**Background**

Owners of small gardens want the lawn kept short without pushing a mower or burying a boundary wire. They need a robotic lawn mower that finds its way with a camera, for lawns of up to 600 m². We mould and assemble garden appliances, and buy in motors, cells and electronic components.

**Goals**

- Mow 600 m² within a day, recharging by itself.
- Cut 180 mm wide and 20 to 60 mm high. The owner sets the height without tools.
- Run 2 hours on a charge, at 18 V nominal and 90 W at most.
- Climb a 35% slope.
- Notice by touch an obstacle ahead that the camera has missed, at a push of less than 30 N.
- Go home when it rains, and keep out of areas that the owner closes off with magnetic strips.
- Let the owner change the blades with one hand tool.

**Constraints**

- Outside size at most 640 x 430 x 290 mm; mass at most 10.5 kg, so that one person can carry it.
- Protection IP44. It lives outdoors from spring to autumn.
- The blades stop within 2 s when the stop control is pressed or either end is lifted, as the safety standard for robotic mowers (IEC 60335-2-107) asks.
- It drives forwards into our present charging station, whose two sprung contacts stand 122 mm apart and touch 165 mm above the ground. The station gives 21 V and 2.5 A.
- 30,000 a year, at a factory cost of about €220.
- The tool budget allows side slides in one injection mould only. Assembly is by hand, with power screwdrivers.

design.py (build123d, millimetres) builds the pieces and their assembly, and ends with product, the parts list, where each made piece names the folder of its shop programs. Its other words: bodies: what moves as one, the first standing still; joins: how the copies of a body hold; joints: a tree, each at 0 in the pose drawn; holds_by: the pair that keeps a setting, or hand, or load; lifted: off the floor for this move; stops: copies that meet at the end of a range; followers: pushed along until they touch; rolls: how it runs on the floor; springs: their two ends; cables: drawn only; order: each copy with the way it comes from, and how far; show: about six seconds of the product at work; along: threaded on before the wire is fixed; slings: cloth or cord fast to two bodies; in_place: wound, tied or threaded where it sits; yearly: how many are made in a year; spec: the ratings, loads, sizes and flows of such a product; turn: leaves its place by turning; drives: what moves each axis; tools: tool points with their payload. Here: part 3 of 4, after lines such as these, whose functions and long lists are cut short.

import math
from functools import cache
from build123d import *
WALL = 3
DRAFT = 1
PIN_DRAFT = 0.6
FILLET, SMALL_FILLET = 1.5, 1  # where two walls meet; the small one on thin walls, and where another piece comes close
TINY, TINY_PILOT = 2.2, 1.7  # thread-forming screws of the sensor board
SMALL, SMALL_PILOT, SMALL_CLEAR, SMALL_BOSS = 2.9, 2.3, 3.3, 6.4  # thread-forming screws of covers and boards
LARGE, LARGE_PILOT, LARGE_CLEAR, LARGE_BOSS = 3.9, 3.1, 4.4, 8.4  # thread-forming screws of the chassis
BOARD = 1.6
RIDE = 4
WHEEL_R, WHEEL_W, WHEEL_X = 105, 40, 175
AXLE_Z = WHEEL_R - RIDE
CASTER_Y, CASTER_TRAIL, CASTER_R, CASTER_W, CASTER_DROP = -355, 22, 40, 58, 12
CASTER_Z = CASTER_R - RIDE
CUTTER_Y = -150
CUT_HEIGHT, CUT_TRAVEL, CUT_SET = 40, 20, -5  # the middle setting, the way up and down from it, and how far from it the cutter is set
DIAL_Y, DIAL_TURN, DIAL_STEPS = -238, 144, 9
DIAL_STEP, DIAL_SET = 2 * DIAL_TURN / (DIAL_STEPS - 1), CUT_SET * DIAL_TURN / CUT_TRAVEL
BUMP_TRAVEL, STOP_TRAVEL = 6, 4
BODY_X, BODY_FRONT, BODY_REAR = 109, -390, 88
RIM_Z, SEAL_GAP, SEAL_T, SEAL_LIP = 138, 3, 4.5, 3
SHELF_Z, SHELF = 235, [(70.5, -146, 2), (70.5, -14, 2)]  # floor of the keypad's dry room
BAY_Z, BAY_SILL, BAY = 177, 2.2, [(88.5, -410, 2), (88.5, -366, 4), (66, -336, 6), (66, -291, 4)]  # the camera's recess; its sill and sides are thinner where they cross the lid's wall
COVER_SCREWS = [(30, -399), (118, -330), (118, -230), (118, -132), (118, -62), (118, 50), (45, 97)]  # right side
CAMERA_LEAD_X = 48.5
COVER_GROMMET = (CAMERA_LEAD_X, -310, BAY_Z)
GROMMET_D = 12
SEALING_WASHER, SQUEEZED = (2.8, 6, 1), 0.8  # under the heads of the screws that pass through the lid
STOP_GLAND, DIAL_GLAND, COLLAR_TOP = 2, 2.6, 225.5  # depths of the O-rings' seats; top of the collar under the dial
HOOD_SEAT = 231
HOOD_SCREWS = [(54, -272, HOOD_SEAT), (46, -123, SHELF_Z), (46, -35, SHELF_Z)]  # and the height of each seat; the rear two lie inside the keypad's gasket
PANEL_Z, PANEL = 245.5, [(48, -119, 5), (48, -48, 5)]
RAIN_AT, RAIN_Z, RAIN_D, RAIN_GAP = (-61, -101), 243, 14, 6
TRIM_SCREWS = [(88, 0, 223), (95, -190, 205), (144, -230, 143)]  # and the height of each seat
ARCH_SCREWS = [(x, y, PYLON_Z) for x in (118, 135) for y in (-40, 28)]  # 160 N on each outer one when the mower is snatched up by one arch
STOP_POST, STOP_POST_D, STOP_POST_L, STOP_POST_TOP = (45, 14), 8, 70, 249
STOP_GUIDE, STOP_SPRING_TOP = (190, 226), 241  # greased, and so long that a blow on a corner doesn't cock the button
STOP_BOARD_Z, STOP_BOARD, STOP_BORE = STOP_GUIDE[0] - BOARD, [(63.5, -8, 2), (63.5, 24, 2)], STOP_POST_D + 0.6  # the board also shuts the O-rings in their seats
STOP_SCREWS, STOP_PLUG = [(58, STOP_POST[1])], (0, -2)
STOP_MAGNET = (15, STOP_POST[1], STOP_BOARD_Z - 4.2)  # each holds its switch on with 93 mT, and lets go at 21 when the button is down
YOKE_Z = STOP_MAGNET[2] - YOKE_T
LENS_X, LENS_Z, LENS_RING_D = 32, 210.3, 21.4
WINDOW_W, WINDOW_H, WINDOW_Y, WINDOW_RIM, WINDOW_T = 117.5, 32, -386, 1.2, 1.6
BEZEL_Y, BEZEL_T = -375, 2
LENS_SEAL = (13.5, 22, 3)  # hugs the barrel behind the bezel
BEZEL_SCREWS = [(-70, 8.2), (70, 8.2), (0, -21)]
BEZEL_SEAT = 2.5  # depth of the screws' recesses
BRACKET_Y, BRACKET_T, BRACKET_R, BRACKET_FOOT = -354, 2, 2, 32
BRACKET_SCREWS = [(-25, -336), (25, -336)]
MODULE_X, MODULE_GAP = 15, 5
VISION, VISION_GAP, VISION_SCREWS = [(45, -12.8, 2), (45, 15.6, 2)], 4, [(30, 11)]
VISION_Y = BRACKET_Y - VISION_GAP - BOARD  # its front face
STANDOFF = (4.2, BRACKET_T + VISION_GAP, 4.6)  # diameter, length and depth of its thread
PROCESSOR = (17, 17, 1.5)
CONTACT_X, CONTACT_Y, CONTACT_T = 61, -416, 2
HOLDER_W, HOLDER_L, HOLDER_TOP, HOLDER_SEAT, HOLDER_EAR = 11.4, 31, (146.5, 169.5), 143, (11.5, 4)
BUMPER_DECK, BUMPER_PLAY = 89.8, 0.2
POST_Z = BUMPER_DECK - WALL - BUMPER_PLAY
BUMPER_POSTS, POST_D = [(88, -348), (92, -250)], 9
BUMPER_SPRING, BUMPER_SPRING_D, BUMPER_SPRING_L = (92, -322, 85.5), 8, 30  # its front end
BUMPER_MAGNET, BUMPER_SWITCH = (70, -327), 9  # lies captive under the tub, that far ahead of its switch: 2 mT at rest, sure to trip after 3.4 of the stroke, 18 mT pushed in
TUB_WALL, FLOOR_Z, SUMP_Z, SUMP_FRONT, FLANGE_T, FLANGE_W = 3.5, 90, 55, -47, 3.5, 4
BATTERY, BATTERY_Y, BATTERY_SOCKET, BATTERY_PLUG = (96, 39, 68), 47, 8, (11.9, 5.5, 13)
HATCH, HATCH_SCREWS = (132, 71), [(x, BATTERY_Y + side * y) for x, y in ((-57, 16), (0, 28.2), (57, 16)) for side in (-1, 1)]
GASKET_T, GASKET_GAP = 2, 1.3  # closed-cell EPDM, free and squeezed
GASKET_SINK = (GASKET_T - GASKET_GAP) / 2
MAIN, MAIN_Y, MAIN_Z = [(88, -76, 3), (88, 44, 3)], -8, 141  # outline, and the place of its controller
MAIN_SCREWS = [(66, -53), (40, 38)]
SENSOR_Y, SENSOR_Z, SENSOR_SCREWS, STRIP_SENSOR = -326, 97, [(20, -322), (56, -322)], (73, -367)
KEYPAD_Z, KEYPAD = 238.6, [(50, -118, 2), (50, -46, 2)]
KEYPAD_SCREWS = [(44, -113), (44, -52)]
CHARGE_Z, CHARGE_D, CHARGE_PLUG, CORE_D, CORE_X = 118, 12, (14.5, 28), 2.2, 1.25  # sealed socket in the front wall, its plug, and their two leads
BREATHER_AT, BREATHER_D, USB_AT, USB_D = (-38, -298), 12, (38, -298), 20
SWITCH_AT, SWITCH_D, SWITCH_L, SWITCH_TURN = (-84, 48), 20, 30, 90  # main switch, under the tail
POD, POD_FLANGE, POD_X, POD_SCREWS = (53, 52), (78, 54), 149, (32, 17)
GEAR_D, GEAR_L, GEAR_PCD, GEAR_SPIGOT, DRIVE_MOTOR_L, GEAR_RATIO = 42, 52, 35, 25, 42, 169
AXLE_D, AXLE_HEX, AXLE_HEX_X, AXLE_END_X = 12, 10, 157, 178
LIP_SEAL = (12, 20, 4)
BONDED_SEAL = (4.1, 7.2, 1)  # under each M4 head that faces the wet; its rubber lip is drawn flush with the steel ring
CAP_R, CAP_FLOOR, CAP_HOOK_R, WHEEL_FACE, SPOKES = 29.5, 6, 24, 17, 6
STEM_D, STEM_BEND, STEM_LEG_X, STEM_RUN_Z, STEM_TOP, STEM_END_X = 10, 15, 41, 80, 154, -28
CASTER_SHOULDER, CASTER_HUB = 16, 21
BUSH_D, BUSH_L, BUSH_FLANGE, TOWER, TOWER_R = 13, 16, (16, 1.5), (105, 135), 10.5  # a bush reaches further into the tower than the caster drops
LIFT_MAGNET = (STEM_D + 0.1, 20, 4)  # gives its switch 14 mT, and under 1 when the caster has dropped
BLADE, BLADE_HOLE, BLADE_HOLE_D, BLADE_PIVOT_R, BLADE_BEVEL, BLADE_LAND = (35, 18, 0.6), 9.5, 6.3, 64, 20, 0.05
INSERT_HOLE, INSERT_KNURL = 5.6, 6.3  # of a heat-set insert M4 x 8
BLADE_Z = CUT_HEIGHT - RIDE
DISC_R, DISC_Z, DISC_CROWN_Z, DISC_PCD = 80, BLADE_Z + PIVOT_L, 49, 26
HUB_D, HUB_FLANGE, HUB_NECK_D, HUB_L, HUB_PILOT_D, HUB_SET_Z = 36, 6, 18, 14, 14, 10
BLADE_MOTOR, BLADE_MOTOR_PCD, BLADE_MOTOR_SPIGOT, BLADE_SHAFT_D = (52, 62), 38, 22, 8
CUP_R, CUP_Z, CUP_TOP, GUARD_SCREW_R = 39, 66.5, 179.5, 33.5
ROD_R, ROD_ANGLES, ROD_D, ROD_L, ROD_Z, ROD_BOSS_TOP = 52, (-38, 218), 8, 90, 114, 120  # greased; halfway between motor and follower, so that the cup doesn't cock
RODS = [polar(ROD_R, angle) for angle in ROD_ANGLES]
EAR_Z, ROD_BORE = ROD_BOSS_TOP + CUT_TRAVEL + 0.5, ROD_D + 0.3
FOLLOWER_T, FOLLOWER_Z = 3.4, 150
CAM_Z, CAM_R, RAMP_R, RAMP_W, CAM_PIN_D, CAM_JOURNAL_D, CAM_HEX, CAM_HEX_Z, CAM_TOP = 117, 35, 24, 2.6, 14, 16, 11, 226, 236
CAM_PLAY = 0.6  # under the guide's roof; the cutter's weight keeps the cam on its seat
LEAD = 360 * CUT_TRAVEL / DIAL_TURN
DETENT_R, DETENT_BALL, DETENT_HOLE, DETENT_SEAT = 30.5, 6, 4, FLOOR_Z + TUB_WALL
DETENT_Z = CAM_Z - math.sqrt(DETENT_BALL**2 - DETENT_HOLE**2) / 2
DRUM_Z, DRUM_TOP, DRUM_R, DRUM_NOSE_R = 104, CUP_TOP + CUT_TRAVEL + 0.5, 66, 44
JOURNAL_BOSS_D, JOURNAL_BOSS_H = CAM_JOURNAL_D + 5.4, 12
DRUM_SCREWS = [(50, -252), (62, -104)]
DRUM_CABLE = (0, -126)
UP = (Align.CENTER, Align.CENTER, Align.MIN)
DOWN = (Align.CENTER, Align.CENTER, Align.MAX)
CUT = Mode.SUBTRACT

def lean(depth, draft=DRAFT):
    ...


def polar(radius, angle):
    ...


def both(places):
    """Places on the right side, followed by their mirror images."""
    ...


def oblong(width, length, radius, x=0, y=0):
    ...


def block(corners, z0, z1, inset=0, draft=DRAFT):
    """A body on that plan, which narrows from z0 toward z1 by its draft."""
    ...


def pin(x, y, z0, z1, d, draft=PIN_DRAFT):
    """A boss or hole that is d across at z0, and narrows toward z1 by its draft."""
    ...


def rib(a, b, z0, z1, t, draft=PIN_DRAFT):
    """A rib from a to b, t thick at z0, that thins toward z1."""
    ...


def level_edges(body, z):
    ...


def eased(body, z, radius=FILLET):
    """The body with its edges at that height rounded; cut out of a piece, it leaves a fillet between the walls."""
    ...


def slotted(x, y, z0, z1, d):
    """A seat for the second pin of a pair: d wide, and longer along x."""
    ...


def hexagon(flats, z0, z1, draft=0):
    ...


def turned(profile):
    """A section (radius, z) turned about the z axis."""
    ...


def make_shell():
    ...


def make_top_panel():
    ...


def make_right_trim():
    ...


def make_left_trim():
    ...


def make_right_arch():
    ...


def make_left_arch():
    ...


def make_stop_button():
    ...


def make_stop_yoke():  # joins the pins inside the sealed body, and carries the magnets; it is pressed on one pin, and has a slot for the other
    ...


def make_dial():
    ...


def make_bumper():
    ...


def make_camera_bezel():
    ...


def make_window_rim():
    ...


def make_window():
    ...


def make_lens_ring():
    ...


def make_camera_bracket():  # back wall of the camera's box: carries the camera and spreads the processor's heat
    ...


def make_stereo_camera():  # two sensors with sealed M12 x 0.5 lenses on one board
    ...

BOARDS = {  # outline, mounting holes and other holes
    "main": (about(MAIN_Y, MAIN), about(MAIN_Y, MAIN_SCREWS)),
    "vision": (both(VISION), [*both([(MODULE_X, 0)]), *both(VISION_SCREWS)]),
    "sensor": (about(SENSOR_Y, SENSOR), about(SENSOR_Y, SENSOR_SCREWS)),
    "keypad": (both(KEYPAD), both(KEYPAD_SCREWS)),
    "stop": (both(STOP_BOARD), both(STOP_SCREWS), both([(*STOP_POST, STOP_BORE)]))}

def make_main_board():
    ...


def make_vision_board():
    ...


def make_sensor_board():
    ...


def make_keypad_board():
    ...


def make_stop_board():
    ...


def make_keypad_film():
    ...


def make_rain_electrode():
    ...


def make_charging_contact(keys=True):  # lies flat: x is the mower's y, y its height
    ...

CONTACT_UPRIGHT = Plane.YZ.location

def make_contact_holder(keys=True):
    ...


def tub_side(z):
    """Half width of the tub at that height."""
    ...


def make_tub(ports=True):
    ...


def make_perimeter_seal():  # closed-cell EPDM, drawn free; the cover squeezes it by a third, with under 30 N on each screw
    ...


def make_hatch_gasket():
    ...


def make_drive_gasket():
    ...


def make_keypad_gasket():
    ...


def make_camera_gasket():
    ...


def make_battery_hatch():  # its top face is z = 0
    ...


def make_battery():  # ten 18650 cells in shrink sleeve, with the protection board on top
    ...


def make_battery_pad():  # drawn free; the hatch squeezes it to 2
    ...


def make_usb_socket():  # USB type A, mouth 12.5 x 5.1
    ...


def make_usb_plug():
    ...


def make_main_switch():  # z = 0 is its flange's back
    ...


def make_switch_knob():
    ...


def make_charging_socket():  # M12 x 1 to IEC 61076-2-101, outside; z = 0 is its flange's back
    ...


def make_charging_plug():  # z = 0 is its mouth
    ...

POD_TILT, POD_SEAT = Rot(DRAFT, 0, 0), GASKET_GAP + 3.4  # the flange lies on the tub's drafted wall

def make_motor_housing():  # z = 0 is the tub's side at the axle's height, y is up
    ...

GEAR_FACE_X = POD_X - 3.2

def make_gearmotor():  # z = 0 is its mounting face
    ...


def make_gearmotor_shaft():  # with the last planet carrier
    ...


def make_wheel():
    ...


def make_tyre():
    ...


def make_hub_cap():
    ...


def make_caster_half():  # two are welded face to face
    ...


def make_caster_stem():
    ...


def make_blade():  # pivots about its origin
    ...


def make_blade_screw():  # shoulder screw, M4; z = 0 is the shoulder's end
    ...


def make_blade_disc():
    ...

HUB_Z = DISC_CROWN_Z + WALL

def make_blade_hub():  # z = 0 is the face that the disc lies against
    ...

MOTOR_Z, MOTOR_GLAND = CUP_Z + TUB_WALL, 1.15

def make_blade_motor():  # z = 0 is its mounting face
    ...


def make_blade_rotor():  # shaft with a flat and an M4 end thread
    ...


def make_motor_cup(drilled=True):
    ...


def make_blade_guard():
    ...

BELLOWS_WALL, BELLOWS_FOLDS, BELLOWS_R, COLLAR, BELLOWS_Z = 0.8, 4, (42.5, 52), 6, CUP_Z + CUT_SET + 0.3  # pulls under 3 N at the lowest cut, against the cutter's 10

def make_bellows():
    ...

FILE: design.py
def make_height_cam():  # one turn of a thread as a ramp; the follower lies on +y
    sweep_angle, base_top, stop_top = 2 * DIAL_TURN + 20, CAM_Z + 3, FOLLOWER_Z + CUT_TRAVEL + 7
    slope = math.atan(LEAD / (2 * math.pi * (RAMP_R - RAMP_W / 2)))
    start = FOLLOWER_Z - FOLLOWER_T / 2 * (1 / math.cos(slope) - 1) + LEAD * sweep_angle / 720
    spirals = [Edge.make_helix(LEAD, LEAD * sweep_angle / 360, r, lefthand=True).rotate(Axis.Z, 90 + sweep_angle / 2).translate((0, 0, start - LEAD * sweep_angle / 360)) for r in (RAMP_R - 5, RAMP_R + 5)]
    over = Solid.extrude(Face.make_surface_from_curves(*spirals), (0, 0, 70))
    stop = block([(0, -RAMP_R * 0.18, 0.3), *((*tuple(Vector(0, -RAMP_R * 0.18) + Vector(*polar(40, a)))[:2], 0.3) for a in (90 + DIAL_TURN, 450 - DIAL_TURN))], stop_top, base_top, 0.25, -PIN_DRAFT)
    thick = lean(stop_top - base_top, PIN_DRAFT)
    with BuildPart() as cam:
        add(turned([(RAMP_R - RAMP_W / 2 - thick, base_top - 1), (RAMP_R + RAMP_W / 2 + thick, base_top - 1), (RAMP_R + RAMP_W / 2, stop_top), (RAMP_R - RAMP_W / 2, stop_top)]))
        add(over.cut(stop), mode=CUT)
        add(turned([(0, CAM_Z), (CAM_R, CAM_Z), (CAM_R - 0.1, base_top), (10.2, base_top), (9.4, DRUM_TOP - CAM_PLAY), (CAM_JOURNAL_D / 2, DRUM_TOP - CAM_PLAY), (CAM_JOURNAL_D / 2 - 0.3, CAM_HEX_Z - 0.8), (CAM_JOURNAL_D / 2 - 0.7, CAM_HEX_Z), (0, CAM_HEX_Z)]))
        fillet([edge for edge in level_edges(cam.part, base_top) if edge.radius < DETENT_R], FILLET)
        add(hexagon(CAM_HEX, CAM_HEX_Z, CAM_TOP, PIN_DRAFT).intersect(pin(0, 0, CAM_TOP - 12, CAM_TOP, 34.6, 45)).solid())
        add(turned([(0, CAM_Z), (CAM_PIN_D / 2 + 0.7, CAM_Z), (CAM_PIN_D / 2 + 0.15, CAM_Z + 0.6), (6.3, DRUM_TOP - 5), (5.2, DRUM_TOP - 2), (4.9, CAM_HEX_Z - 4), (3, CAM_HEX_Z - 2), (2.8, CAM_TOP - 2.5), (0, CAM_TOP - 2.5)]), mode=CUT)
        add([pin(*polar(DETENT_R, k * DIAL_STEP - DIAL_TURN - 90), CAM_Z, base_top, DETENT_HOLE, 0) for k in range(DIAL_STEPS)], mode=CUT)
    return cam.part


def make_height_guide():  # the drum over cup and cam: holds the rods' tops and the cam's journal
    def drum(wall, z0, z1):
        tilt = math.degrees(math.asin((DRUM_R - DRUM_NOSE_R) / (CUTTER_Y - DIAL_Y)))

        def plan(z):
            less = wall + lean(z - DRUM_Z)
            big, small = ([(Vector(0, y, z) + Vector(*polar(r - less, a))) for a in angles] for y, r, angles in ((CUTTER_Y, DRUM_R, (-tilt, 90, 180 + tilt)), (DIAL_Y, DRUM_NOSE_R, (180 + tilt, 270, -tilt))))
            return Wire([Edge.make_three_point_arc(*big), Edge.make_line(big[2], small[0]), Edge.make_three_point_arc(*small), Edge.make_line(small[2], big[0])])

        return Solid.make_loft([plan(z0), plan(z1)], ruled=True)

    centre = lambda y: (0, DIAL_Y if y < DIAL_Y else CUTTER_Y)
    (first, second), seat = [(x, CUTTER_Y + y) for x, y in RODS], (DRUM_TOP, ROD_Z + ROD_L + 0.3, ROD_D + 0.1)
    with BuildPart() as guide:
        add(eased(drum(0, DRUM_Z, DRUM_TOP + WALL), DRUM_TOP + WALL, WALL + FILLET))
        add([*(pin(x, y, DRUM_Z, DRUM_Z + 3, 13) for x, y in both(DRUM_SCREWS)), *(rib(centre(y), (x, y), DRUM_Z, DRUM_Z + 3, 12.4) for x, y in both(DRUM_SCREWS)),
             pin(0, DIAL_Y, DRUM_TOP, DRUM_TOP + JOURNAL_BOSS_H, JOURNAL_BOSS_D)])
        add(eased(drum(WALL, DRUM_Z, DRUM_TOP), DRUM_TOP), mode=CUT)
        add([pin(x, CUTTER_Y + y, DRUM_TOP + 1, ROD_Z + ROD_L + WALL, ROD_D + 5.4) for x, y in RODS])
        add([pin(*first, *seat, 0), slotted(*second, *seat), pin(0, DIAL_Y, DRUM_TOP, DRUM_TOP + JOURNAL_BOSS_H + 1, CAM_JOURNAL_D + 0.3),
             pin(*DRUM_CABLE, DRUM_TOP, DRUM_TOP + 3, 30, 0), *(pin(x, y, DRUM_Z, DRUM_Z + 3, LARGE_CLEAR, 0) for x, y in both(DRUM_SCREWS))], mode=CUT)
    return guide.part


# ---- Standard parts
def make_ring(bore, outside, length):  # washers, magnets, clips, seals, and coil springs as fitted; teeth and lips are left off
    with BuildPart() as ring:
        Cylinder(outside / 2, length, align=UP)
        if bore:
            Cylinder(bore / 2, length, align=UP, mode=CUT)
    return ring.part


def make_screw(d, length, head_d, head_h, point):  # pan head with a cross recess
    with BuildPart() as screw:
        add(turned([(0, -length), (0.1 * d if point > 1 else 0.38 * d, -length), (d / 2, point - length), (d / 2, 0), (head_d / 2, 0), (head_d / 2, 0.55 * head_h), (0.32 * head_d, head_h), (0, head_h)]))
        with Locations((0, 0, head_h)):
            Box(0.5 * head_d, 0.11 * head_d, 0.6 * head_h, align=DOWN, mode=CUT)
            Box(0.11 * head_d, 0.5 * head_d, 0.6 * head_h, align=DOWN, mode=CUT)
    return screw.part


def make_tapping_screw(d, length):
    return make_screw(d, length, 1.9 * d, 0.83 * d, 0.8 * d)


def make_pan_screw(d, length):  # ISO 7045
    return make_screw(d, length, *{3: (5.6, 2.4), 4: (8, 3.1), 5: (9.5, 3.7)}[d], 0.12 * d)


def make_set_screw():  # ISO 4026 M4 x 5
    with BuildPart() as screw:
        add(turned([(0, -5), (1.55, -5), (2, -4.5), (2, 0), (0, 0)]))
        add(hexagon(2, -2, 0), mode=CUT)
    return screw.part


def make_lock_nut():  # ISO 10511 M4
    with BuildPart() as nut:
        add([hexagon(7, 0, 3.2), pin(0, 0, 3.2, 5, 6.6, 15)])
        add(pin(0, 0, 0, 5, 4, 0), mode=CUT)
    return nut.part


def make_insert():  # heat-set, M4 x 8; drawn without its knurl, which melts into the boss
    with BuildPart() as insert:
        add(make_ring(4, INSERT_HOLE + 0.08, 8).moved(Pos(Z=-8)))
    return insert.part


def make_standoff():  # blind, M3
    with BuildPart() as standoff:
        Cylinder(STANDOFF[0] / 2, STANDOFF[1], align=UP)
        Cylinder(1.5, STANDOFF[2], align=UP, mode=CUT)
    return standoff.part


def make_rod(d, length):
    with BuildPart() as rod:
        Cylinder(d / 2, length, align=UP)
        chamfer(rod.edges().filter_by(GeomType.CIRCLE), 0.5)
    return rod.part


def make_bush():  # the flange's back is z = 0
    with BuildPart() as bush:
        add(turned([(STEM_D / 2 + 0.04, BUSH_FLANGE[1] - BUSH_L), (BUSH_D / 2, BUSH_FLANGE[1] - BUSH_L), (BUSH_D / 2, 0), (BUSH_FLANGE[0] / 2, 0), (BUSH_FLANGE[0] / 2, BUSH_FLANGE[1]), (STEM_D / 2 + 0.04, BUSH_FLANGE[1])]))
    return bush.part


def make_tower_cap():  # its inner roof is z = 0
    with BuildPart() as cap:
        add(pin(0, 0, -35, 1.5, 2 * TOWER_R + 2.6, 0))
        fillet(cap.edges().sort_by(Axis.Z)[-1], 2)
        add(pin(0, 0, -35, 0, 2 * TOWER_R - 0.4, 0), mode=CUT)
    return cap.part


def make_tie(radius):  # drawn tight, its tail cut off
    with BuildPart() as tie:
        add([make_ring(2 * radius, 2 * radius + 2, 2.5), block(oblong(4.5, 4, 0.5, 0, radius + 2.3), -1.2, 2.5, 0, 0)])
    return tie.part


def make_grommet(sheet):  # threaded on before the cable's plugs are crimped; the bore is drawn as the cable stretches it
    r = GROMMET_D / 2
    with BuildPart() as grommet:
        add(turned([(0, -sheet - 2.4), (r - 0.4, -sheet - 2.4), (r + 0.9, -sheet - 0.6), (r + 0.9, -sheet), (r + 0.1, -sheet), (r + 0.1, 0), (r + 2, 0), (r + 2, 1.6), (0, 1.6)]))
        add(pin(0, 0, -sheet - 3, 2, 4.6, 0), mode=CUT)
    return grommet.part


def make_o_ring(bore, cord=1.5):
    with BuildPart() as ring:
        Torus((bore + cord) / 2, cord / 2)
    return ring.part


def make_gland_nut(d, flats):
    with BuildPart() as nut:
        add(hexagon(flats, 0, 4))
        add(pin(0, 0, 0, 4, d, 0), mode=CUT)
    return nut.part


def make_breather():
    r = BREATHER_D / 2
    with BuildPart() as breather:
        add(turned([(0, -4), (r + 2, -4), (r + 3, -3), (r + 3, 0), (r + 2, 0), (r + 2, -1.15), (r, -1.15), (r, 9.4), (r - 0.6, 10), (3.5, 10), (3.5, -2), (0, -2)]))
    return breather.part


def make_slab(width, length, t):
    with BuildPart() as slab:
        Box(width, length, t, align=UP)
    return slab.part


def make_ball():
    with BuildPart() as ball:
        Sphere(DETENT_BALL / 2)
    return ball.part


# ---- Where the pieces go
def at(x=0, y=0, z=0, turn=0):
    return Location((x, y, z + RIDE), turn)


def spot(x, y, z):
    return list(at(x, y, z).position)


def under(x, y, z):
    """A screw or washer that is put in from below."""
    return at(x, y, z) * FLIP


def camera(y, x=0, z=0):
    """Facing forward, about the lens axes."""
    return Plane(spot(x, y, LENS_Z + z), x_dir=(1, 0, 0), z_dir=(0, -1, 0)).location


def axle(side, x, y=0, z=AXLE_Z):
    """Facing outward on the right (1) or left (-1) side."""
    return Plane(spot(side * x, y, z), x_dir=(0, side, 0), z_dir=(side, 0, 0)).location


def cutter(z=0, radius=0, angle=0):
    x, y = polar(radius, angle)
    return at(x, CUTTER_Y + y, z + CUT_SET)


SIDES, THIRDS, QUARTERS = (1, -1), (90, 210, 330), (45, 135, 225, 315)
FLIP = Rot(180, 0, 0)
CASTER_AXLE = (CASTER_Y + CASTER_TRAIL, CASTER_Z)
RETAINER, STEM_WASHER, STEM_COLLAR = (STEM_D, 18.4, 1.8), (10.5, 20, 2), (STEM_D, 16, 2)
THRUST_Z = TOWER[0] - BUSH_FLANGE[1] - STEM_WASHER[2]
ABOUT_FACE = Rot(0, 180, 0)
CHARGE_PORT = at(0, BODY_FRONT + lean(RIM_Z - CHARGE_Z), CHARGE_Z) * Rot(DRAFT - 90, 0, 0)  # z points into the tub
POD_BOLTS = [axle(side, tub_side(AXLE_Z)) * POD_TILT * Pos(i * POD_SCREWS[0], k * POD_SCREWS[1]) for side in SIDES for i in SIDES for k in SIDES]
GEAR_BOLTS = [axle(side, POD_X) * Pos(*polar(GEAR_PCD / 2, angle)) for side in SIDES for angle in QUARTERS]
SPRINGS = {  # wire, outside, active coils, free and fitted length
    "bumper": (0.8, BUMPER_SPRING_D, 11, 38, BUMPER_SPRING_L),
    "stop": (0.9, 12, 5, 24, STOP_SPRING_TOP - STOP_GUIDE[1]),
    "detent": (0.6, 5.6, 11, 27, round(DETENT_Z - 2.05 - DETENT_SEAT, 1))}


def make_spring(name):
    wire, outside, *_, fitted = SPRINGS[name]
    return make_ring(outside - 2 * wire, outside, fitted)


def make_bumper_spring():
    return make_spring("bumper")


def make_stop_spring():
    return make_spring("stop")


def make_detent_spring():
    return make_spring("detent")


if __name__ == "__main__":
    small, short, large = make_tapping_screw(SMALL, 9.5), make_tapping_screw(TINY, 6.5), make_tapping_screw(LARGE, 13)
    m4, wide_washer, magnet = make_pan_screw(4, 8), make_ring(4.3, 15, 1), make_ring(0, 6, 3)
    motor_screw, bonded_seal = make_pan_screw(4, 10), make_ring(*BONDED_SEAL)
    retainer, stem_washer, bush, caster_half = make_ring(*RETAINER), make_ring(*STEM_WASHER), make_bush(), make_caster_half()
    housing, drive_gasket, gearmotor, gearmotor_shaft = make_motor_housing(), make_drive_gasket(), make_gearmotor(), make_gearmotor_shaft()
    wheel, tyre, hub_cap, blade, blade_screw = make_wheel(), make_tyre(), make_hub_cap(), make_blade(), make_blade_screw()
    contact, holder, lens_ring, electrode = make_charging_contact(), make_contact_holder(), make_lens_ring(), make_rain_electrode()
    assembly = Compound(children=[
        at() * make_tub(),  # Tub-1
        at() * make_perimeter_seal(),  # Perimeter seal-1
        at() * make_shell(),  # Shell-1
        at() * make_top_panel(),  # Top panel-1
        at() * make_right_trim(),  # Right trim-1
        at() * make_left_trim(),  # Left trim-1
        at() * make_right_arch(),  # Right arch-1
        at() * make_left_arch(),  # Left arch-1
        *[under(x, y, RIM_Z - FLANGE_T) * large for x, y in both(COVER_SCREWS)],  # Cover screw
        *[under(x, y, z - WALL) * large for x, y, z in both(ARCH_SCREWS)],  # Arch screw
        *[under(x, y, z - WALL - SQUEEZED * (abs(x) < BODY_X)) * small for x, y, z in both(TRIM_SCREWS)],  # Trim screw
        *[under(x, y, z - WALL - SQUEEZED * (z == HOOD_SEAT)) * small for x, y, z in both(HOOD_SCREWS)],  # Panel screw
        *[under(x, y, z - WALL) * make_ring(*SEALING_WASHER) for x, y, z in both([*TRIM_SCREWS[:2], HOOD_SCREWS[0]])],  # Sealing washer
        *[at(x, y, STOP_GUIDE[0] + STOP_GLAND / 2) * make_o_ring(7.5) for x, y in both([STOP_POST])],  # Stop seal
        at(0, DIAL_Y, COLLAR_TOP - DIAL_GLAND + 1) * make_o_ring(15, 2),  # Dial seal-1

        at(*COVER_GROMMET) * make_grommet(WALL),  # Cover grommet-1
        at(z=SHELF_Z) * make_keypad_gasket(),  # Keypad gasket-1
        camera(BEZEL_Y) * make_camera_bezel(),  # Camera bezel-1
        camera(WINDOW_Y + WINDOW_T + 0.4) * make_window_rim(),  # Window rim-1
        camera(WINDOW_Y + WINDOW_T + 0.4) * make_window(),  # Window-1
        *[camera(WINDOW_Y + WINDOW_T + 0.4, side * LENS_X) * lens_ring for side in SIDES],  # Lens ring
        *[camera(WINDOW_Y + WINDOW_T + 0.4 + BEZEL_T, side * LENS_X) * FLIP * make_ring(*LENS_SEAL) for side in SIDES],  # Lens seal
        *[camera(BEZEL_Y + BEZEL_SEAT, x, z) * make_tapping_screw(SMALL, 25) for x, z in BEZEL_SCREWS],  # Bezel screw
        camera(BRACKET_Y) * make_camera_bracket(),  # Camera bracket-1
        *[at(x, y, BAY_Z + BRACKET_T) * small for x, y in BRACKET_SCREWS],  # Bracket screw
        camera(BRACKET_Y) * make_camera_gasket(),  # Camera gasket-1
        camera(BRACKET_Y + BRACKET_T, CAMERA_LEAD_X) * FLIP * make_grommet(BRACKET_T),  # Bracket grommet-1
        camera(VISION_Y) * make_stereo_camera(),  # Stereo camera-1
        *[camera(VISION_Y - MODULE_GAP - BOARD, side * MODULE_X) * make_pan_screw(3, 12) for side in SIDES],  # Camera screw
        *[camera(VISION_Y + BOARD, x, z) * FLIP * make_standoff() for x, z in BOARDS["vision"][1]],  # Standoff
        camera(VISION_Y) * ABOUT_FACE * make_vision_board(),  # Vision board-1
        camera(VISION_Y + BOARD) * ABOUT_FACE * make_slab(*PROCESSOR),  # Vision processor-1
        camera(VISION_Y + BOARD + PROCESSOR[2]) * ABOUT_FACE * make_slab(16, 16, 3),  # Thermal pad-1
        *[camera(VISION_Y, x, z) * make_pan_screw(3, 5) for x, z in both(VISION_SCREWS)],  # Vision screw
        *[at(side * CONTACT_X, CONTACT_Y) * CONTACT_UPRIGHT * contact for side in SIDES],  # Charging contact
        *[at(side * CONTACT_X, CONTACT_Y) * holder for side in SIDES],  # Contact holder
        *[under(side * CONTACT_X + k * HOLDER_EAR[0], CONTACT_Y + HOLDER_EAR[1], HOLDER_SEAT - WALL) * small for side in SIDES for k in SIDES],  # Holder screw
        at(z=KEYPAD_Z) * make_keypad_board(),  # Keypad board-1
        *[at(x, y, KEYPAD_Z + BOARD) * small for x, y in both(KEYPAD_SCREWS)],  # Keypad screw
        at(z=PANEL_Z) * make_keypad_film(),  # Keypad film-1
        *[at(RAIN_AT[0], RAIN_AT[1] + side * RAIN_GAP / 2, RAIN_Z) * electrode for side in SIDES],  # Rain electrode
        at() * make_stop_button(),  # Stop button-1
        at(z=STOP_BOARD_Z) * make_stop_board(),  # Stop board-1
        *[under(x, y, STOP_BOARD_Z) * small for x, y in both(STOP_SCREWS)],  # Stop board screw
        at() * make_stop_yoke(),  # Stop yoke-1
        *[at(*place) * magnet for place in both([STOP_MAGNET])],  # Stop magnet
        *[at(x, y, STOP_GUIDE[1]) * make_stop_spring() for x, y in both([STOP_POST])],  # Stop spring
        *[at(x, y, STOP_POST_TOP - STOP_POST_L) * make_rod(STOP_POST_D, STOP_POST_L) for x, y in both([STOP_POST])],  # Stop pin
        *[under(x, y, YOKE_Z) * make_ring(STOP_POST_D, 15.3, 1.3) for x, y in both([STOP_POST])],  # Stop retainer
        at() * make_bumper(),  # Bumper-1
        *[at(x, y, BUMPER_DECK - 3) * magnet for x, y in both([BUMPER_MAGNET])],  # Bumper magnet
        *[at(*place) * Rot(-90, 0, 0) * make_bumper_spring() for place in both([BUMPER_SPRING])],  # Bumper spring
        *[under(x, y, POST_Z) * wide_washer for x, y in both(BUMPER_POSTS)],  # Bumper washer
        *[under(x, y, POST_Z - 1) * large for x, y in both(BUMPER_POSTS)],  # Bumper screw
        at(0, MAIN_Y, MAIN_Z) * make_main_board(),  # Main board-1
        *[at(x, y, MAIN_Z + BOARD) * small for x, y in both(MAIN_SCREWS)],  # Main board screw
        at(0, SENSOR_Y, SENSOR_Z) * make_sensor_board(),  # Sensor board-1
        *[at(x, y, SENSOR_Z + BOARD) * short for x, y in both(SENSOR_SCREWS)],  # Sensor board screw
        at(0, BATTERY_Y, SUMP_Z) * make_battery(),  # Battery-1
        at(0, BATTERY_Y + BATTERY_SOCKET, SUMP_Z + BATTERY[2] + 1) * make_slab(*BATTERY_PLUG),  # Battery plug-1
        at(0, BATTERY_Y - 8, SUMP_Z + BATTERY[2]) * make_battery_pad(),  # Battery pad-1
        at(z=SUMP_Z - GASKET_GAP - GASKET_SINK) * make_hatch_gasket(),  # Hatch gasket-1
        at(z=SUMP_Z - GASKET_GAP) * make_battery_hatch(),  # Battery hatch-1
        *[under(x, y, SUMP_Z - GASKET_GAP - TUB_WALL) * large for x, y in HATCH_SCREWS],  # Hatch screw
        at(*BREATHER_AT, FLOOR_Z) * make_breather(),  # Breather-1
        at(*BREATHER_AT, FLOOR_Z - 0.4) * make_o_ring(BREATHER_D),  # Breather seal-1
        at(*BREATHER_AT, FLOOR_Z + TUB_WALL) * make_gland_nut(BREATHER_D, 15),  # Breather nut-1
        at(*USB_AT, FLOOR_Z - 0.4) * make_o_ring(USB_D),  # USB seal-1
        at(*USB_AT, FLOOR_Z + TUB_WALL) * make_gland_nut(USB_D, 24),  # USB nut-1
        at(*USB_AT, FLOOR_Z) * make_usb_socket(),  # USB socket-1
        at(*USB_AT, FLOOR_Z - 2, 180) * make_usb_plug(),  # USB plug-1
        CHARGE_PORT * make_charging_socket(),  # Charging socket-1
        CHARGE_PORT * Pos(Z=-0.4) * make_o_ring(CHARGE_D),  # Charging seal-1
        CHARGE_PORT * Pos(Z=TUB_WALL) * make_gland_nut(CHARGE_D, 15),  # Charging nut-1
        CHARGE_PORT * Pos(Z=-3.5) * make_charging_plug(),  # Charging plug-1
        at(*SWITCH_AT, SUMP_Z) * make_main_switch(),  # Main switch-1
        at(*SWITCH_AT, SUMP_Z) * make_switch_knob(),  # Switch knob-1
        at(*SWITCH_AT, SUMP_Z - 0.4) * make_o_ring(SWITCH_D),  # Switch seal-1
        at(*SWITCH_AT, SUMP_Z + TUB_WALL) * make_gland_nut(SWITCH_D, 24),  # Switch nut-1
        *[axle(side, tub_side(AXLE_Z)) * housing for side in SIDES],  # Motor housing
        *[axle(side, tub_side(AXLE_Z)) * POD_TILT * Pos(Z=-GASKET_SINK) * drive_gasket for side in SIDES],  # Drive gasket
        *[place * Pos(Z=POD_SEAT) * bonded_seal for place in POD_BOLTS],  # Housing washer
        *[place * Pos(Z=POD_SEAT + BONDED_SEAL[2]) * make_pan_screw(4, 16) for place in POD_BOLTS],  # Housing screw
        *[place * Pos(Z=-TUB_WALL) * FLIP * make_lock_nut() for place in POD_BOLTS],  # Housing nut
        *[axle(side, GEAR_FACE_X) * gearmotor for side in SIDES],  # Gearmotor
        *[axle(side, GEAR_FACE_X) * gearmotor_shaft for side in SIDES],  # Gearmotor shaft
        *[place * bonded_seal for place in GEAR_BOLTS],  # Gearmotor washer
        *[place * Pos(Z=BONDED_SEAL[2]) * motor_screw for place in GEAR_BOLTS],  # Gearmotor screw
        *[axle(side, POD_X + 0.5) * make_ring(*LIP_SEAL) for side in SIDES],  # Lip seal
        *[axle(side, WHEEL_X) * wheel for side in SIDES],  # Wheel
        *[axle(side, WHEEL_X) * tyre for side in SIDES],  # Tyre
        *[axle(side, WHEEL_X + CAP_FLOOR) * make_ring(5.3, 15, 1.2) for side in SIDES],  # Wheel washer
        *[axle(side, WHEEL_X + CAP_FLOOR + 1.2) * make_pan_screw(5, 12) for side in SIDES],  # Wheel screw
        *[axle(side, WHEEL_X) * hub_cap for side in SIDES],  # Hub cap
        *[place * bush for place in (under(0, CASTER_Y, TOWER[0]), at(0, CASTER_Y, TOWER[1]))],  # Caster bush
        at(0, CASTER_Y) * make_caster_stem(),  # Caster stem-1
        *[place * make_ring(*STEM_COLLAR) for place in (under(0, CASTER_Y, THRUST_Z - LIFT_MAGNET[2]), axle(1, CASTER_HUB + 0.3, *CASTER_AXLE))],  # Stem collar
        under(0, CASTER_Y, THRUST_Z) * make_ring(*LIFT_MAGNET),  # Lift magnet-1
        at(0, CASTER_Y, THRUST_Z) * stem_washer,  # Thrust washer-1
        at(0, CASTER_Y, TOWER[1] + BUSH_FLANGE[1] + CASTER_DROP) * retainer,  # Stem retainer-1
        at(0, CASTER_Y, STEM_TOP + 2) * make_tower_cap(),  # Tower cap-1
        axle(-1, CASTER_HUB + 0.3, *CASTER_AXLE) * stem_washer,  # Axle washer-1
        axle(-1, CASTER_HUB + 0.3 + STEM_WASHER[2], *CASTER_AXLE) * retainer,  # Axle retainer-1
        *[axle(side, 0, *CASTER_AXLE) * Rot(Z=45 - 45 * side) * caster_half for side in SIDES],  # Caster half
        *[at(x, CUTTER_Y + y, ROD_Z) * make_rod(ROD_D, ROD_L) for x, y in RODS],  # Guide rod
        at() * make_height_guide(),  # Height guide-1
        *[at(x, y, DRUM_Z + 3) * large for x, y in both(DRUM_SCREWS)],  # Guide screw
        at(0, DIAL_Y, 0, DIAL_SET) * make_height_cam(),  # Height cam-1
        at(0, DIAL_Y) * make_dial(),  # Dial-1
        at(0, DIAL_Y - DETENT_R, DETENT_Z) * make_ball(),  # Detent ball-1
        at(0, DIAL_Y - DETENT_R, DETENT_SEAT) * make_detent_spring(),  # Detent spring-1
        cutter() * make_motor_cup(),  # Motor cup-1
        at(0, CUTTER_Y) * make_bellows(),  # Bellows-1
        at(0, CUTTER_Y, BELLOWS_Z + 1.5) * make_tie(CUP_R + BELLOWS_WALL - 0.3),  # Cup tie-1
        cutter() * make_blade_guard(),  # Blade guard-1
        *[cutter(CUP_Z - WALL, GUARD_SCREW_R, angle) * FLIP * small for angle in THIRDS],  # Guard screw
        cutter(MOTOR_Z) * make_blade_motor(),  # Blade motor-1
        cutter(MOTOR_Z) * make_blade_rotor(),  # Blade rotor-1
        cutter(MOTOR_Z - MOTOR_GLAND / 2) * make_o_ring(BLADE_MOTOR_SPIGOT),  # Blade motor seal-1
        *[cutter(CUP_Z, BLADE_MOTOR_PCD / 2, angle) * FLIP * bonded_seal for angle in QUARTERS],  # Blade motor washer
        *[cutter(CUP_Z - BONDED_SEAL[2], BLADE_MOTOR_PCD / 2, angle) * FLIP * motor_screw for angle in QUARTERS],  # Blade motor screw
        cutter(HUB_Z) * make_blade_hub(),  # Blade hub-1
        cutter(HUB_Z + HUB_SET_Z, BLADE_SHAFT_D / 2 - 0.5 + 5) * Rot(0, 90, 0) * make_set_screw(),  # Set screw-1
        cutter(DISC_CROWN_Z) * FLIP * make_ring(4.3, 12, 1),  # Hub washer-1
        cutter(DISC_CROWN_Z - 1) * FLIP * m4,  # Hub screw-1
        cutter() * make_blade_disc(),  # Blade disc-1
        *[cutter(DISC_CROWN_Z, DISC_PCD / 2, angle) * FLIP * m4 for angle in THIRDS],  # Disc screw
        *[cutter(DISC_Z, BLADE_PIVOT_R, angle) * FLIP * make_insert() for angle in THIRDS],  # Blade insert
        *[cutter(DISC_Z, BLADE_PIVOT_R, angle) * blade_screw for angle in THIRDS],  # Blade screw
        *[cutter(BLADE_Z, BLADE_PIVOT_R, angle) * Rot(Z=angle) * blade for angle in THIRDS],  # Blade
    ])


def copies(name, count=1, first=1):
    return [f"{name}-{k}" for k in range(first, first + count)]


def made(name, material, finish, **more):
    return {name: {"folder": name.lower().replace(" ", "_"), "material": material, "finish": finish, **more}}


def bought(what, *names, **more):
    return {name: {"bought": what, **more} for name in names}


def tapped(d, pitch, holes, z0, z1):
    return [{"male": False, "d": d, "pitch": pitch, "from": [x, y, z0], "to": [x, y, z1]} for x, y in holes]


def threaded(d, pitch, z0, z1):
    return [{"male": True, "d": d, "pitch": pitch, "from": [0, 0, z0], "to": [0, 0, z1]}]


def put(names, way=None, travel=40):
    return {"put": [names] if isinstance(names, str) else names, **({"from": way, "travel": travel} if way else {})}


def stop(joint, value, *pair):
    return {"joint": joint, "at": value, "between": list(pair)}


def lead(d, finish, *points):
    """A cable through points; they lie on the chassis unless they start with a body's name."""
    points = [p if isinstance(p[0], str) else ("chassis", *p) for p in points]
    ways = [(Vector(points[min(k + 1, len(points) - 1)][1:]) - Vector(points[max(k - 1, 0)][1:])).normalized() for k in range(len(points))]
    return {"d": d, "finish": finish, "through": [[p[0], spot(*p[1:]), list(way)] for p, way in zip(points, ways)]}


BLACK, ANTHRACITE, GREY = "#202024 plastic", "#45454b plastic", "#8d9294 plastic"
ABOVE, BELOW, FRONT, BACK = [0, 0, 1], [0, 0, -1], [0, -1, 0], [0, 1, 0]
OUTWARD = {1: [1, 0, 0], 2: [-1, 0, 0]}
GEARMOTOR = f"brushless gear motor {GEAR_D} mm, 18 V 15 W, {GEAR_RATIO}:1, with Hall sensors"
BLADE_DRIVE = "brushless motor 52 mm, 18 V 50 W, 2900 rpm, sealed ball bearings and Hall sensors"
PLUG_Z = MAIN_Z + BOARD + 7
MAIN_SWITCH = "sealed rotary main switch M20 x 1.5, IP67, 24 V 16 A, with lead"
SOCKETS = {"battery": (0, 36), "switch": (-56, 36), "right drive": (69, -6), "left drive": (-69, -6), "blade": (0, -54), "sensor": (-46, -54), "vision": (46, -54),
           "keypad": (-44, -67), "stop": (-64, -67), "charge": (-80, -67), "usb": (62, -67)}


def plug(name):
    """The last two points of a cable that is plugged into the main board."""
    return [(*SOCKETS[name], PLUG_Z + 10), (*SOCKETS[name], PLUG_Z)]


def wheel_drive(n):
    out, inward = OUTWARD[n], OUTWARD[3 - n]
    return [{"group": f"drive {n}", "steps": [put(f"Motor housing-{n}"), put([f"Gearmotor-{n}", f"Gearmotor shaft-{n}"], inward, 90), *(put(copies(name, 4, 4 * n - 3), out, 20) for name in ("Gearmotor washer", "Gearmotor screw")),
                                              put(f"Lip seal-{n}", out), put(f"Drive gasket-{n}", inward, 80)]},
            put(f"@drive {n}", out, 90), *(put(copies(name, 4, 4 * n - 3), out, 25) for name in ("Housing washer", "Housing screw")), put(copies("Housing nut", 4, 4 * n - 3), inward, 12)]


def sealed(screw, n):
    """A screw that goes through the lid; its washer grips the shank."""
    return [{"group": f"sealed screw {n}", "steps": [put(screw), put(f"Sealing washer-{n}", ABOVE, 15)]}, put(f"@sealed screw {n}", BELOW)]


def wheel_on(n):
    return [{"group": f"wheel {n}", "steps": [put(f"Wheel-{n}"), put(f"Tyre-{n}", OUTWARD[n], 50)]}, put(f"@wheel {n}", OUTWARD[n]),
            *(put(f"{name}-{n}", OUTWARD[n]) for name in ("Wheel washer", "Wheel screw", "Hub cap"))]


product = {
    "name": "Camera lawn mower, 600 m2",
    "yearly": 30000,
    "pieces": {
        **made("Tub", "PP-GF30", BLACK), **made("Perimeter seal", "foam", "black foam"), **made("Shell", "ASA", BLACK), **made("Top panel", "ASA", ANTHRACITE),
        **made("Right trim", "ASA", GREY), **made("Left trim", "ASA", GREY), **made("Right arch", "ASA", BLACK), **made("Left arch", "ASA", BLACK),
        **made("Bumper", "PP", "#6a7270 plastic"), **made("Stop button", "ASA", "#f0343f plastic"), **made("Dial", "ASA", "#8cbb1e plastic"),
        **made("Camera bezel", "PC-ABS", "#0c0c0e plastic"), **made("Window rim", "ASA", "#c4c6c8 plastic"), **made("Window", "PC", "#08080c plastic"), **made("Lens ring", "ASA", "#a4a6a8 plastic"),
        **made("Camera bracket", "aluminium 5052-H32", "aluminium"), **made("Charging contact", "brass C260", "nickel"), **made("Contact holder", "PC", "#4a505c plastic"),
        **made("Keypad film", "PET", "#2c2c30 translucent plastic", flexible=True), **made("Rain electrode", "stainless steel 304", "stainless steel"),
        **made("Main board", "FR4", "green"), **made("Vision board", "FR4", "green"), **made("Sensor board", "FR4", "green"), **made("Keypad board", "FR4", "green"), **made("Stop board", "FR4", "green"),
        **made("Stop yoke", "PA6-GF30", BLACK), **made("Keypad gasket", "foam", "black foam"), **made("Camera gasket", "foam", "black foam"),
        **made("Battery hatch", "PP-GF30", BLACK), **made("Hatch gasket", "foam", "black foam"), **made("Battery pad", "foam", "black foam"), **made("USB plug", "rubber EPDM", "black rubber"),
        **made("Motor housing", "PA6-GF30", BLACK), **made("Drive gasket", "foam", "black foam"), **made("Wheel", "PP-GF30", BLACK), **made("Tyre", "TPE", "#2a2b2c rubber"), **made("Hub cap", "ASA", GREY),
        **made("Caster stem", "stainless steel 304", "stainless steel"), **made("Caster half", "PP", BLACK),
        **made("Height guide", "PA6-GF30", BLACK), **made("Height cam", "acetal (POM)", "white plastic"), **made("Motor cup", "PP-GF30", BLACK), **made("Bellows", "rubber EPDM", "black rubber"),
        **made("Blade guard", "PP-GF30", BLACK), **made("Blade disc", "PA6-GF30", ANTHRACITE), **made("Blade hub", "aluminium 6061-T6", "aluminium"), **made("Blade", "stainless steel 420", "stainless steel"),
        **made("Blade screw", "stainless steel 304", "stainless steel"),
        **made("Bumper spring", "stainless steel 304", "stainless steel"), **made("Stop spring", "stainless steel 304", "stainless steel"), **made("Detent spring", "stainless steel 304", "stainless steel"),
        **bought("TAPPING 3.9x13", "Cover screw", "Arch screw", "Bumper screw", "Hatch screw", "Guide screw", finish="stainless steel"),
        **bought("TAPPING 2.9x9.5", "Trim screw", "Panel screw", "Bracket screw", "Holder screw", "Keypad screw", "Stop board screw", "Main board screw", "Guard screw", finish="stainless steel"),
        **bought("TAPPING 2.2x6.5", "Sensor board screw"), **bought("TAPPING 2.9x25", "Bezel screw", finish="stainless steel"), **bought("ISO7045 M3x12", "Camera screw"), **bought("ISO7045 M3x5", "Vision screw"),
        **bought("ISO7045 M4x8", "Hub screw", "Disc screw", finish="stainless steel"), **bought("ISO7045 M4x10", "Gearmotor screw", "Blade motor screw", finish="stainless steel"),
        **bought("ISO7045 M4x16", "Housing screw", finish="stainless steel"), **bought("ISO7045 M5x12", "Wheel screw", finish="stainless steel"),
        **bought("ISO10511 M4", "Housing nut"), **bought("ISO4026 M4x5", "Set screw", finish="stainless steel"), **bought("ISO7089 M10", "Thrust washer", "Axle washer", finish="stainless steel"),
        **bought("heat-set insert M4 x 8, for a 5.6 hole", "Blade insert", material="brass C360", finish="brass", threads=tapped(4, 0.7, [(0, 0)], 0, -8)),
        **bought("blind self-clinching standoff M3 x 6", "Standoff", material="stainless steel 303", finish="stainless steel", threads=tapped(3, 0.5, [(0, 0)], 0, STANDOFF[2])),
        **bought("MAGNET 6x3", "Stop magnet", "Bumper magnet"), **bought("BALL 6", "Detent ball"),
        **bought("wide washer 4.3 x 15 x 1", "Bumper washer", material="stainless steel 304", finish="stainless steel"),
        **bought("wide washer DIN 9021, 4.3 x 12 x 1", "Hub washer", material="stainless steel 304", finish="stainless steel"),
        **bought("wide washer DIN 9021, 5.3 x 15 x 1.2", "Wheel washer", material="stainless steel 304", finish="stainless steel"),
        **bought("shim washer DIN 988, 10 x 16 x 2", "Stem collar", material="stainless steel 304", finish="stainless steel"),
        **bought("ISO2338 8x70", "Stop pin", finish="stainless steel"),
        **bought("push-on retaining clip for an 8 mm shaft", "Stop retainer", material="stainless spring steel 301", finish="stainless steel"),
        **bought("push-on retaining clip for a 10 mm shaft", "Stem retainer", "Axle retainer", material="stainless spring steel 301", finish="stainless steel"),
        **bought("flanged plain bush 10 x 13 x 16", "Caster bush", material="sintered bronze", finish="bronze"),
        **bought("rubber end cap 20.6 x 35", "Tower cap", material="rubber EPDM", finish="black rubber"),
        **bought("ring magnet 20 x 10 x 4, NdFeB", "Lift magnet", finish="nickel", grams=7),
        **bought("ground stainless shaft 8 x 90", "Guide rod", material="stainless steel 420", finish="stainless steel"),
        **bought("radial shaft seal 12 x 20 x 4", "Lip seal", material="rubber NBR", finish="black rubber"),
        **bought("rubber grommet for a 12 mm hole", "Cover grommet", "Bracket grommet", material="rubber EPDM", finish="black rubber"),
        **bought("sealed two-pole panel socket M12, 4 A, with lead", "Charging socket", material="PA6", finish="black plastic", grams=6, threads=threaded(CHARGE_D, 1.5, 1, 10) + threaded(CHARGE_D, 1, -12, -3)),
        **bought("sealed two-pole cable plug M12, 4 A, with lead", "Charging plug", material="PA6", finish="black plastic", grams=8, threads=tapped(CHARGE_D, 1, [(0, 0)], 0, -8.5)),
        **bought(MAIN_SWITCH, "Main switch", material="PA6", finish="black plastic", grams=20, threads=threaded(SWITCH_D, 1.5, 1, 12)), **bought(MAIN_SWITCH, "Switch knob", material="PA6", finish="red plastic", grams=2),
        **bought("screw-in membrane vent M12 x 1.5", "Breather", material="PA6", finish="grey plastic", threads=threaded(BREATHER_D, 1.5, 1, 10)),
        **bought("gland lock nut M12 x 1.5", "Breather nut", "Charging nut", material="PA6", finish="grey plastic", threads=tapped(BREATHER_D, 1.5, [(0, 0)], 0, 4)),
        **bought("gland lock nut M20 x 1.5", "USB nut", "Switch nut", material="PA6", finish="grey plastic", threads=tapped(USB_D, 1.5, [(0, 0)], 0, 4)),
        **bought("ORING 12x1.5", "Breather seal", "Charging seal"), **bought("ORING 20x1.5", "USB seal", "Switch seal"), **bought("ORING 7.5x1.5", "Stop seal"), **bought("ORING 15x2", "Dial seal"),
        **bought("ORING 22x1.5", "Blade motor seal"), **bought("bonded seal M4, 4.1 x 7.2 x 1", "Housing washer", "Gearmotor washer", "Blade motor washer", material="stainless steel 304", finish="stainless steel"),
        **bought("self-adhesive foam washer 13.5 x 22 x 3", "Lens seal", material="foam", finish="black foam"),
        **bought("cable tie 2.5 x 1, UV-stabilised", "Cup tie", material="PA6", finish="black plastic"),
        **bought("sealing washer 2.8 x 6 x 1", "Sealing washer", material="rubber EPDM", finish="black rubber"),
        **bought("panel socket USB type A, M20 x 1.5, with lead", "USB socket", material="PA6", finish="black plastic", grams=12, threads=threaded(USB_D, 1.5, 1, 12)),
        **bought("lithium-ion pack 5S2P, 18 V 4.4 Ah, with protection board, thermistor and 10 A fuse", "Battery", finish="#2f62b5 plastic", grams=530),
        **bought("keyed three-pole plug MR30, 15 A", "Battery plug", finish="yellow plastic", grams=2),
        **bought("stereo camera module, two sealed M12 lenses, 3.3 V 0.6 W", "Stereo camera", finish="#18181c plastic", grams=18),
        **bought("quad-core vision processor with memory, BGA 17 x 17, 3 W", "Vision processor", finish="black plastic", grams=1.5),
        **bought("thermal gap pad 16 x 16 x 3", "Thermal pad", material="silicone", finish="#8fb4d9 rubber"),
        **bought(GEARMOTOR, "Gearmotor", finish="steel", grams=550, threads=tapped(4, 0.7, [polar(GEAR_PCD / 2, a) for a in QUARTERS], 0, -9)),
        **bought(GEARMOTOR, "Gearmotor shaft", finish="steel", grams=60, threads=tapped(5, 0.8, [(0, 0)], AXLE_END_X - GEAR_FACE_X, AXLE_END_X - GEAR_FACE_X - 14)),
        **bought(BLADE_DRIVE, "Blade motor", finish="aluminium", grams=390, threads=tapped(4, 0.7, [polar(BLADE_MOTOR_PCD / 2, a) for a in QUARTERS], 0, 8)),
        **bought(BLADE_DRIVE, "Blade rotor", finish="steel", grams=160, threads=tapped(4, 0.7, [(0, 0)], DISC_CROWN_Z + 0.4 - MOTOR_Z, DISC_CROWN_Z + 9.4 - MOTOR_Z))},
    "bodies": {
        "chassis": ["Tub-1"],
        **{name: [f"{piece}-{n}" for piece in ("Wheel", "Tyre", "Gearmotor shaft", "Wheel washer", "Wheel screw", "Hub cap")] for n, name in ((1, "right wheel"), (2, "left wheel"))},
        "caster": ["Caster stem-1", "Lift magnet-1", "Thrust washer-1", *copies("Stem collar", 2), "Stem retainer-1", "Axle washer-1", "Axle retainer-1"],
        "caster wheel": copies("Caster half", 2),
        "dial": ["Height cam-1", "Dial-1"],
        "detent": ["Detent ball-1"],
        "cutter": ["Motor cup-1", "Bellows-1", "Blade guard-1", "Blade motor-1", "Blade motor seal-1", "Cup tie-1", *copies("Guard screw", 3), *copies("Blade motor washer", 4), *copies("Blade motor screw", 4)],
        "disc": ["Blade rotor-1", "Blade hub-1", "Set screw-1", "Hub washer-1", "Hub screw-1", "Blade disc-1", *copies("Disc screw", 3), *copies("Blade insert", 3), *copies("Blade screw", 3)],
        **{f"blade {n}": [f"Blade-{n}"] for n in (1, 2, 3)},
        "bumper": ["Bumper-1", *copies("Bumper magnet", 2)],
        "stop button": ["Stop button-1", "Stop yoke-1", *copies("Stop magnet", 2), *copies("Stop pin", 2), *copies("Stop retainer", 2)],
        "main switch": ["Switch knob-1"]},
    "joins": [
        *([f"{a}-{n}", f"{b}-{n}", how] for n in (1, 2) for a, b, how in (("Tyre", "Wheel", "overmould"), ("Hub cap", "Wheel", "snap"), ("Lip seal", "Motor housing", "press"), ("Contact holder", "Charging contact", "overmould"),
                                                                        ("Stop retainer", "Stop pin", "clamp"))),
        *([a, b, how] for name, count, b, how in (
            ("Window rim", 1, "Camera bezel-1", "glue"), ("Window", 1, "Camera bezel-1", "glue"), ("Lens ring", 2, "Camera bezel-1", "glue"), ("Lens seal", 2, "Camera bezel-1", "glue"), ("Standoff", 4, "Camera bracket-1", "press"),
            ("Vision processor", 1, "Vision board-1", "solder"), ("Thermal pad", 1, "Vision processor-1", "glue"), ("Keypad film", 1, "Top panel-1", "glue"), ("Rain electrode", 2, "Top panel-1", "glue"), ("Cover grommet", 1, "Shell-1", "press"),
            ("Keypad gasket", 1, "Shell-1", "glue"), ("Camera gasket", 1, "Camera bracket-1", "glue"), ("Stop pin", 1, "Stop yoke-1", "press"),
            ("Stop magnet", 2, "Stop yoke-1", "glue"), ("Stop pin", 2, "Stop button-1", "glue"), ("Bumper magnet", 2, "Bumper-1", "press"), ("Dial seal", 1, "Shell-1", "press"), ("Battery pad", 1, "Battery-1", "glue"), ("Battery plug", 1, "Battery-1", "press"),
            ("Bracket grommet", 1, "Camera bracket-1", "press"), ("USB plug", 1, "USB socket-1", "press"), ("Caster bush", 2, "Tub-1", "press"), ("Guide rod", 2, "Tub-1", "press"),
            ("Lift magnet", 1, "Caster stem-1", "glue"), ("Stem collar", 2, "Caster stem-1", "weld"), ("Stem retainer", 1, "Caster stem-1", "clamp"), ("Axle retainer", 1, "Caster stem-1", "clamp"), ("Tower cap", 1, "Tub-1", "press"), ("Caster half", 1, "Caster half-2", "weld"),
            ("Cup tie", 1, "Bellows-1", "tie"), ("Blade insert", 3, "Blade disc-1", "press"), ("Bellows", 1, "Tub-1", "press"), ("Bellows", 1, "Motor cup-1", "press")) for a in copies(name, count))],
    # The presses in plastics only locate: the rods lie between two blind seats, the caster's bushes between its collar and clip, the bumper's magnets under the tub, the stop yoke on its clips.
    # Thread locker, not listed above, is on the screws of wheels, motors, hub, disc and blades; the blades' inserts are knurled and heat-set, the standoffs self-clinching
    "joints": [
        *({"name": name, "type": "hinge", "on": "chassis", "moves": name, "at": spot(side * WHEEL_X, 0, AXLE_Z), "axis": [1, 0, 0]} for side, name in ((1, "right wheel"), (-1, "left wheel"))),
        {"name": "caster", "type": "turn-slide", "on": "chassis", "moves": "caster", "at": spot(0, CASTER_Y, TOWER[0]), "axis": [0, 0, 1], "range": {"slide": [-CASTER_DROP, 0], "turn": [-180, 180]}, "holds_by": "load", "lifted": True},
        {"name": "caster wheel", "type": "hinge", "on": "caster", "moves": "caster wheel", "at": spot(0, *CASTER_AXLE), "axis": [1, 0, 0]},
        {"name": "dial", "type": "hinge", "on": "chassis", "moves": "dial", "at": spot(0, DIAL_Y, CAM_Z), "axis": [0, 0, 1], "range": [-DIAL_TURN - DIAL_SET, DIAL_TURN - DIAL_SET], "holds_by": ["Detent ball-1", "Height cam-1"]},
        {"name": "detent", "type": "slide", "on": "chassis", "moves": "detent", "at": spot(0, DIAL_Y - DETENT_R, DETENT_Z), "axis": [0, 0, 1], "range": [-1.6, 0]},
        {"name": "cutting height", "type": "slide", "on": "chassis", "moves": "cutter", "at": spot(0, CUTTER_Y + RODS[0][1], (EAR_Z + CUP_TOP) / 2 + CUT_SET), "axis": [0, 0, 1], "range": [-CUT_TRAVEL - CUT_SET, CUT_TRAVEL - CUT_SET]},
        {"name": "disc", "type": "hinge", "on": "cutter", "moves": "disc", "at": spot(0, CUTTER_Y, MOTOR_Z), "axis": [0, 0, 1]},
        *({"name": f"blade {n}", "type": "hinge", "on": "disc", "moves": f"blade {n}", "at": list(cutter(BLADE_Z, BLADE_PIVOT_R, angle).position), "axis": [0, 0, 1]} for n, angle in enumerate(THIRDS, 1)),
        {"name": "bumper", "type": "slide", "on": "chassis", "moves": "bumper", "at": spot(0, BUMPER_SPRING[1], BUMPER_DECK), "axis": [0, 1, 0], "range": [0, BUMP_TRAVEL]},
        {"name": "stop button", "type": "slide", "on": "chassis", "moves": "stop button", "at": spot(0, STOP_POST[1], STOP_GUIDE[1]), "axis": [0, 0, -1], "range": [0, STOP_TRAVEL]},
        {"name": "main switch", "type": "hinge", "on": "chassis", "moves": "main switch", "at": spot(*SWITCH_AT, SUMP_Z), "axis": [0, 0, 1], "range": [0, SWITCH_TURN], "holds_by": ["Switch knob-1", "Main switch-1"]}],
    "stops": [stop("bumper", 0, "Bumper-1", "Tub-1"), stop("bumper", BUMP_TRAVEL, "Bumper-1", "Tub-1"), stop("stop button", 0, "Stop yoke-1", "Stop board-1"), stop("stop button", STOP_TRAVEL, "Stop button-1", "Shell-1"),
              stop("caster.slide", 0, "Thrust washer-1", "Caster bush-1"), stop("caster.slide", -CASTER_DROP, "Stem retainer-1", "Caster bush-2"),
              *(stop("dial", side * DIAL_TURN - DIAL_SET, "Height cam-1", "Motor cup-1") for side in SIDES)],
    "followers": [{"joint": "cutting height", "between": ["Motor cup-1", "Height cam-1"], "toward": -1}, {"joint": "detent", "between": ["Detent ball-1", "Height cam-1"], "toward": 1}],
    "slings": [["Bellows-1", "chassis", "cutter"]],  # a rubber bellows, buttoned into the tub and tied to the cup
    "springs": [
        *({"copy": f"Bumper spring-{n}", "from": ["bumper", spot(x, y, z)], "to": ["chassis", spot(x, y + BUMPER_SPRING_L, z)]} for n, (x, y, z) in enumerate(both([BUMPER_SPRING]), 1)),
        *({"copy": f"Stop spring-{n}", "from": ["chassis", spot(x, y, STOP_GUIDE[1])], "to": ["stop button", spot(x, y, STOP_SPRING_TOP)]} for n, (x, y) in enumerate(both([STOP_POST]), 1)),
        {"copy": "Detent spring-1", "from": ["chassis", spot(0, DIAL_Y - DETENT_R, DETENT_SEAT)], "to": ["detent", spot(0, DIAL_Y - DETENT_R, DETENT_SEAT + SPRINGS["detent"][4])]}],
    "rolls": {"along": [0, -1, 0], "wheels": [["right wheel", "Tyre-1"], ["left wheel", "Tyre-2"], ["caster wheel", *copies("Caster half", 2)]]},
    "drives": [*({"joint": name, "by": [f"Gearmotor-{n}", f"Gearmotor shaft-{n}"], "rated": 2.2, "peak": 4.5, "speed": 180, "brake": False} for n, name in ((1, "right wheel"), (2, "left wheel"))),
               {"joint": "disc", "by": ["Blade motor-1", "Blade rotor-1"], "rated": 0.16, "peak": 0.3, "speed": 17400, "brake": True}],  # a relay shorts its windings when the power is off
    "tools": [{"on": "Blade disc-1", "at": spot(0, CUTTER_Y, BLADE_Z + CUT_SET), "payload_kg": 0}],

    # Supply rails
    #   18 V, 10 A fuse: from the battery through the main switch to the main board
    #   21 V, 2.5 A: from the nose contacts through fuse, transistor, diode and shunt to the battery; the controller ends the charge, and refuses it to a cold or hot pack
    #   12 V, 0.1 A: regulator on the main board, for the blade bridge's gate drivers
    #   5 V, 3 A: step-down converter on the main board, for the brake relay and the motors' Hall sensors, and through a switch each for the vision board and the USB socket (0.5 A);
    #     battery and nose contacts feed it through a diode each, so the station wakes a mower whose pack has cut itself off
    #   3.3 V, 0.8 A: regulator on the main board, for the controller, tilt sensor, radio, and the keypad, stop and sensor boards
    #   3.3, 1.8, 1.35 and 0.9 V: on the vision board, for processor, memory and camera
    # Loads and inputs
    #   Right and left gearmotor (1.6 A peak): a bridge chip with a shunt each; blade motor (5.5 A peak): six transistors with a shunt; phases and Hall wires in one cable each
    #   Blade brake: a relay that falls when the bridges' enable line does, and shorts the windings through 0.68 ohm each; the disc stops in about 1.2 s
    #   Stop button and caster drop: two Hall switches each, on the stop board and the sensor board. The enable line is high only while magnets hold all four on,
    #     so an open core, a loose plug or a lost magnet stops the mower too; the controller compares the channels, and keeps the drives off until a key is pressed
    #   Lifting by the tail: the tilt sensor's gyro, and the wheels' current
    #   Bumper and magnetic strips: two Hall switches and two magnetometers on the sensor board, by the flat cable; its eight cores are drawn as four
    #   Keys, lamps and rain electrodes: keypad board, by the keypad cable
    #   Stereo camera: flat cable to the vision board, which has its supply and serial line from the main board
    # The cables of keypad, stop board and camera have loops that let the cover rise 150
    "cables": [
        lead(5, "red rubber", *((0, BATTERY_Y + BATTERY_SOCKET, z) for z in (SUMP_Z + BATTERY[2] + 1 + BATTERY_PLUG[2], 158)), (8, 58, 180), (28, 67, 192), (50, 64, 196), (58, 46, 198), (47, 31, 198), (23, 31, 194), (6, 36, 181), *plug("battery")),
        lead(5, "red rubber", (*SWITCH_AT, SUMP_Z + SWITCH_L), (-85, 50, 115), (-91, 53, 151), (-90, 51, 177), (-76, 44, 187), (-61, 37, 179), *plug("switch")),
        *(lead(4.5, "black rubber", *((side * x, y, z) for x, y, z in ((GEAR_FACE_X - GEAR_L - DRIVE_MOTOR_L, -8, AXLE_Z), (42, -9, AXLE_Z), (20, -21, 107), (25, -40, 120), (61, -44, 127), (94, -32, 132), (100, -25, 161), (89, -18, 174), (76, -10, 172))), *plug(name))
          for side, name in ((1, "right drive"), (-1, "left drive"))),
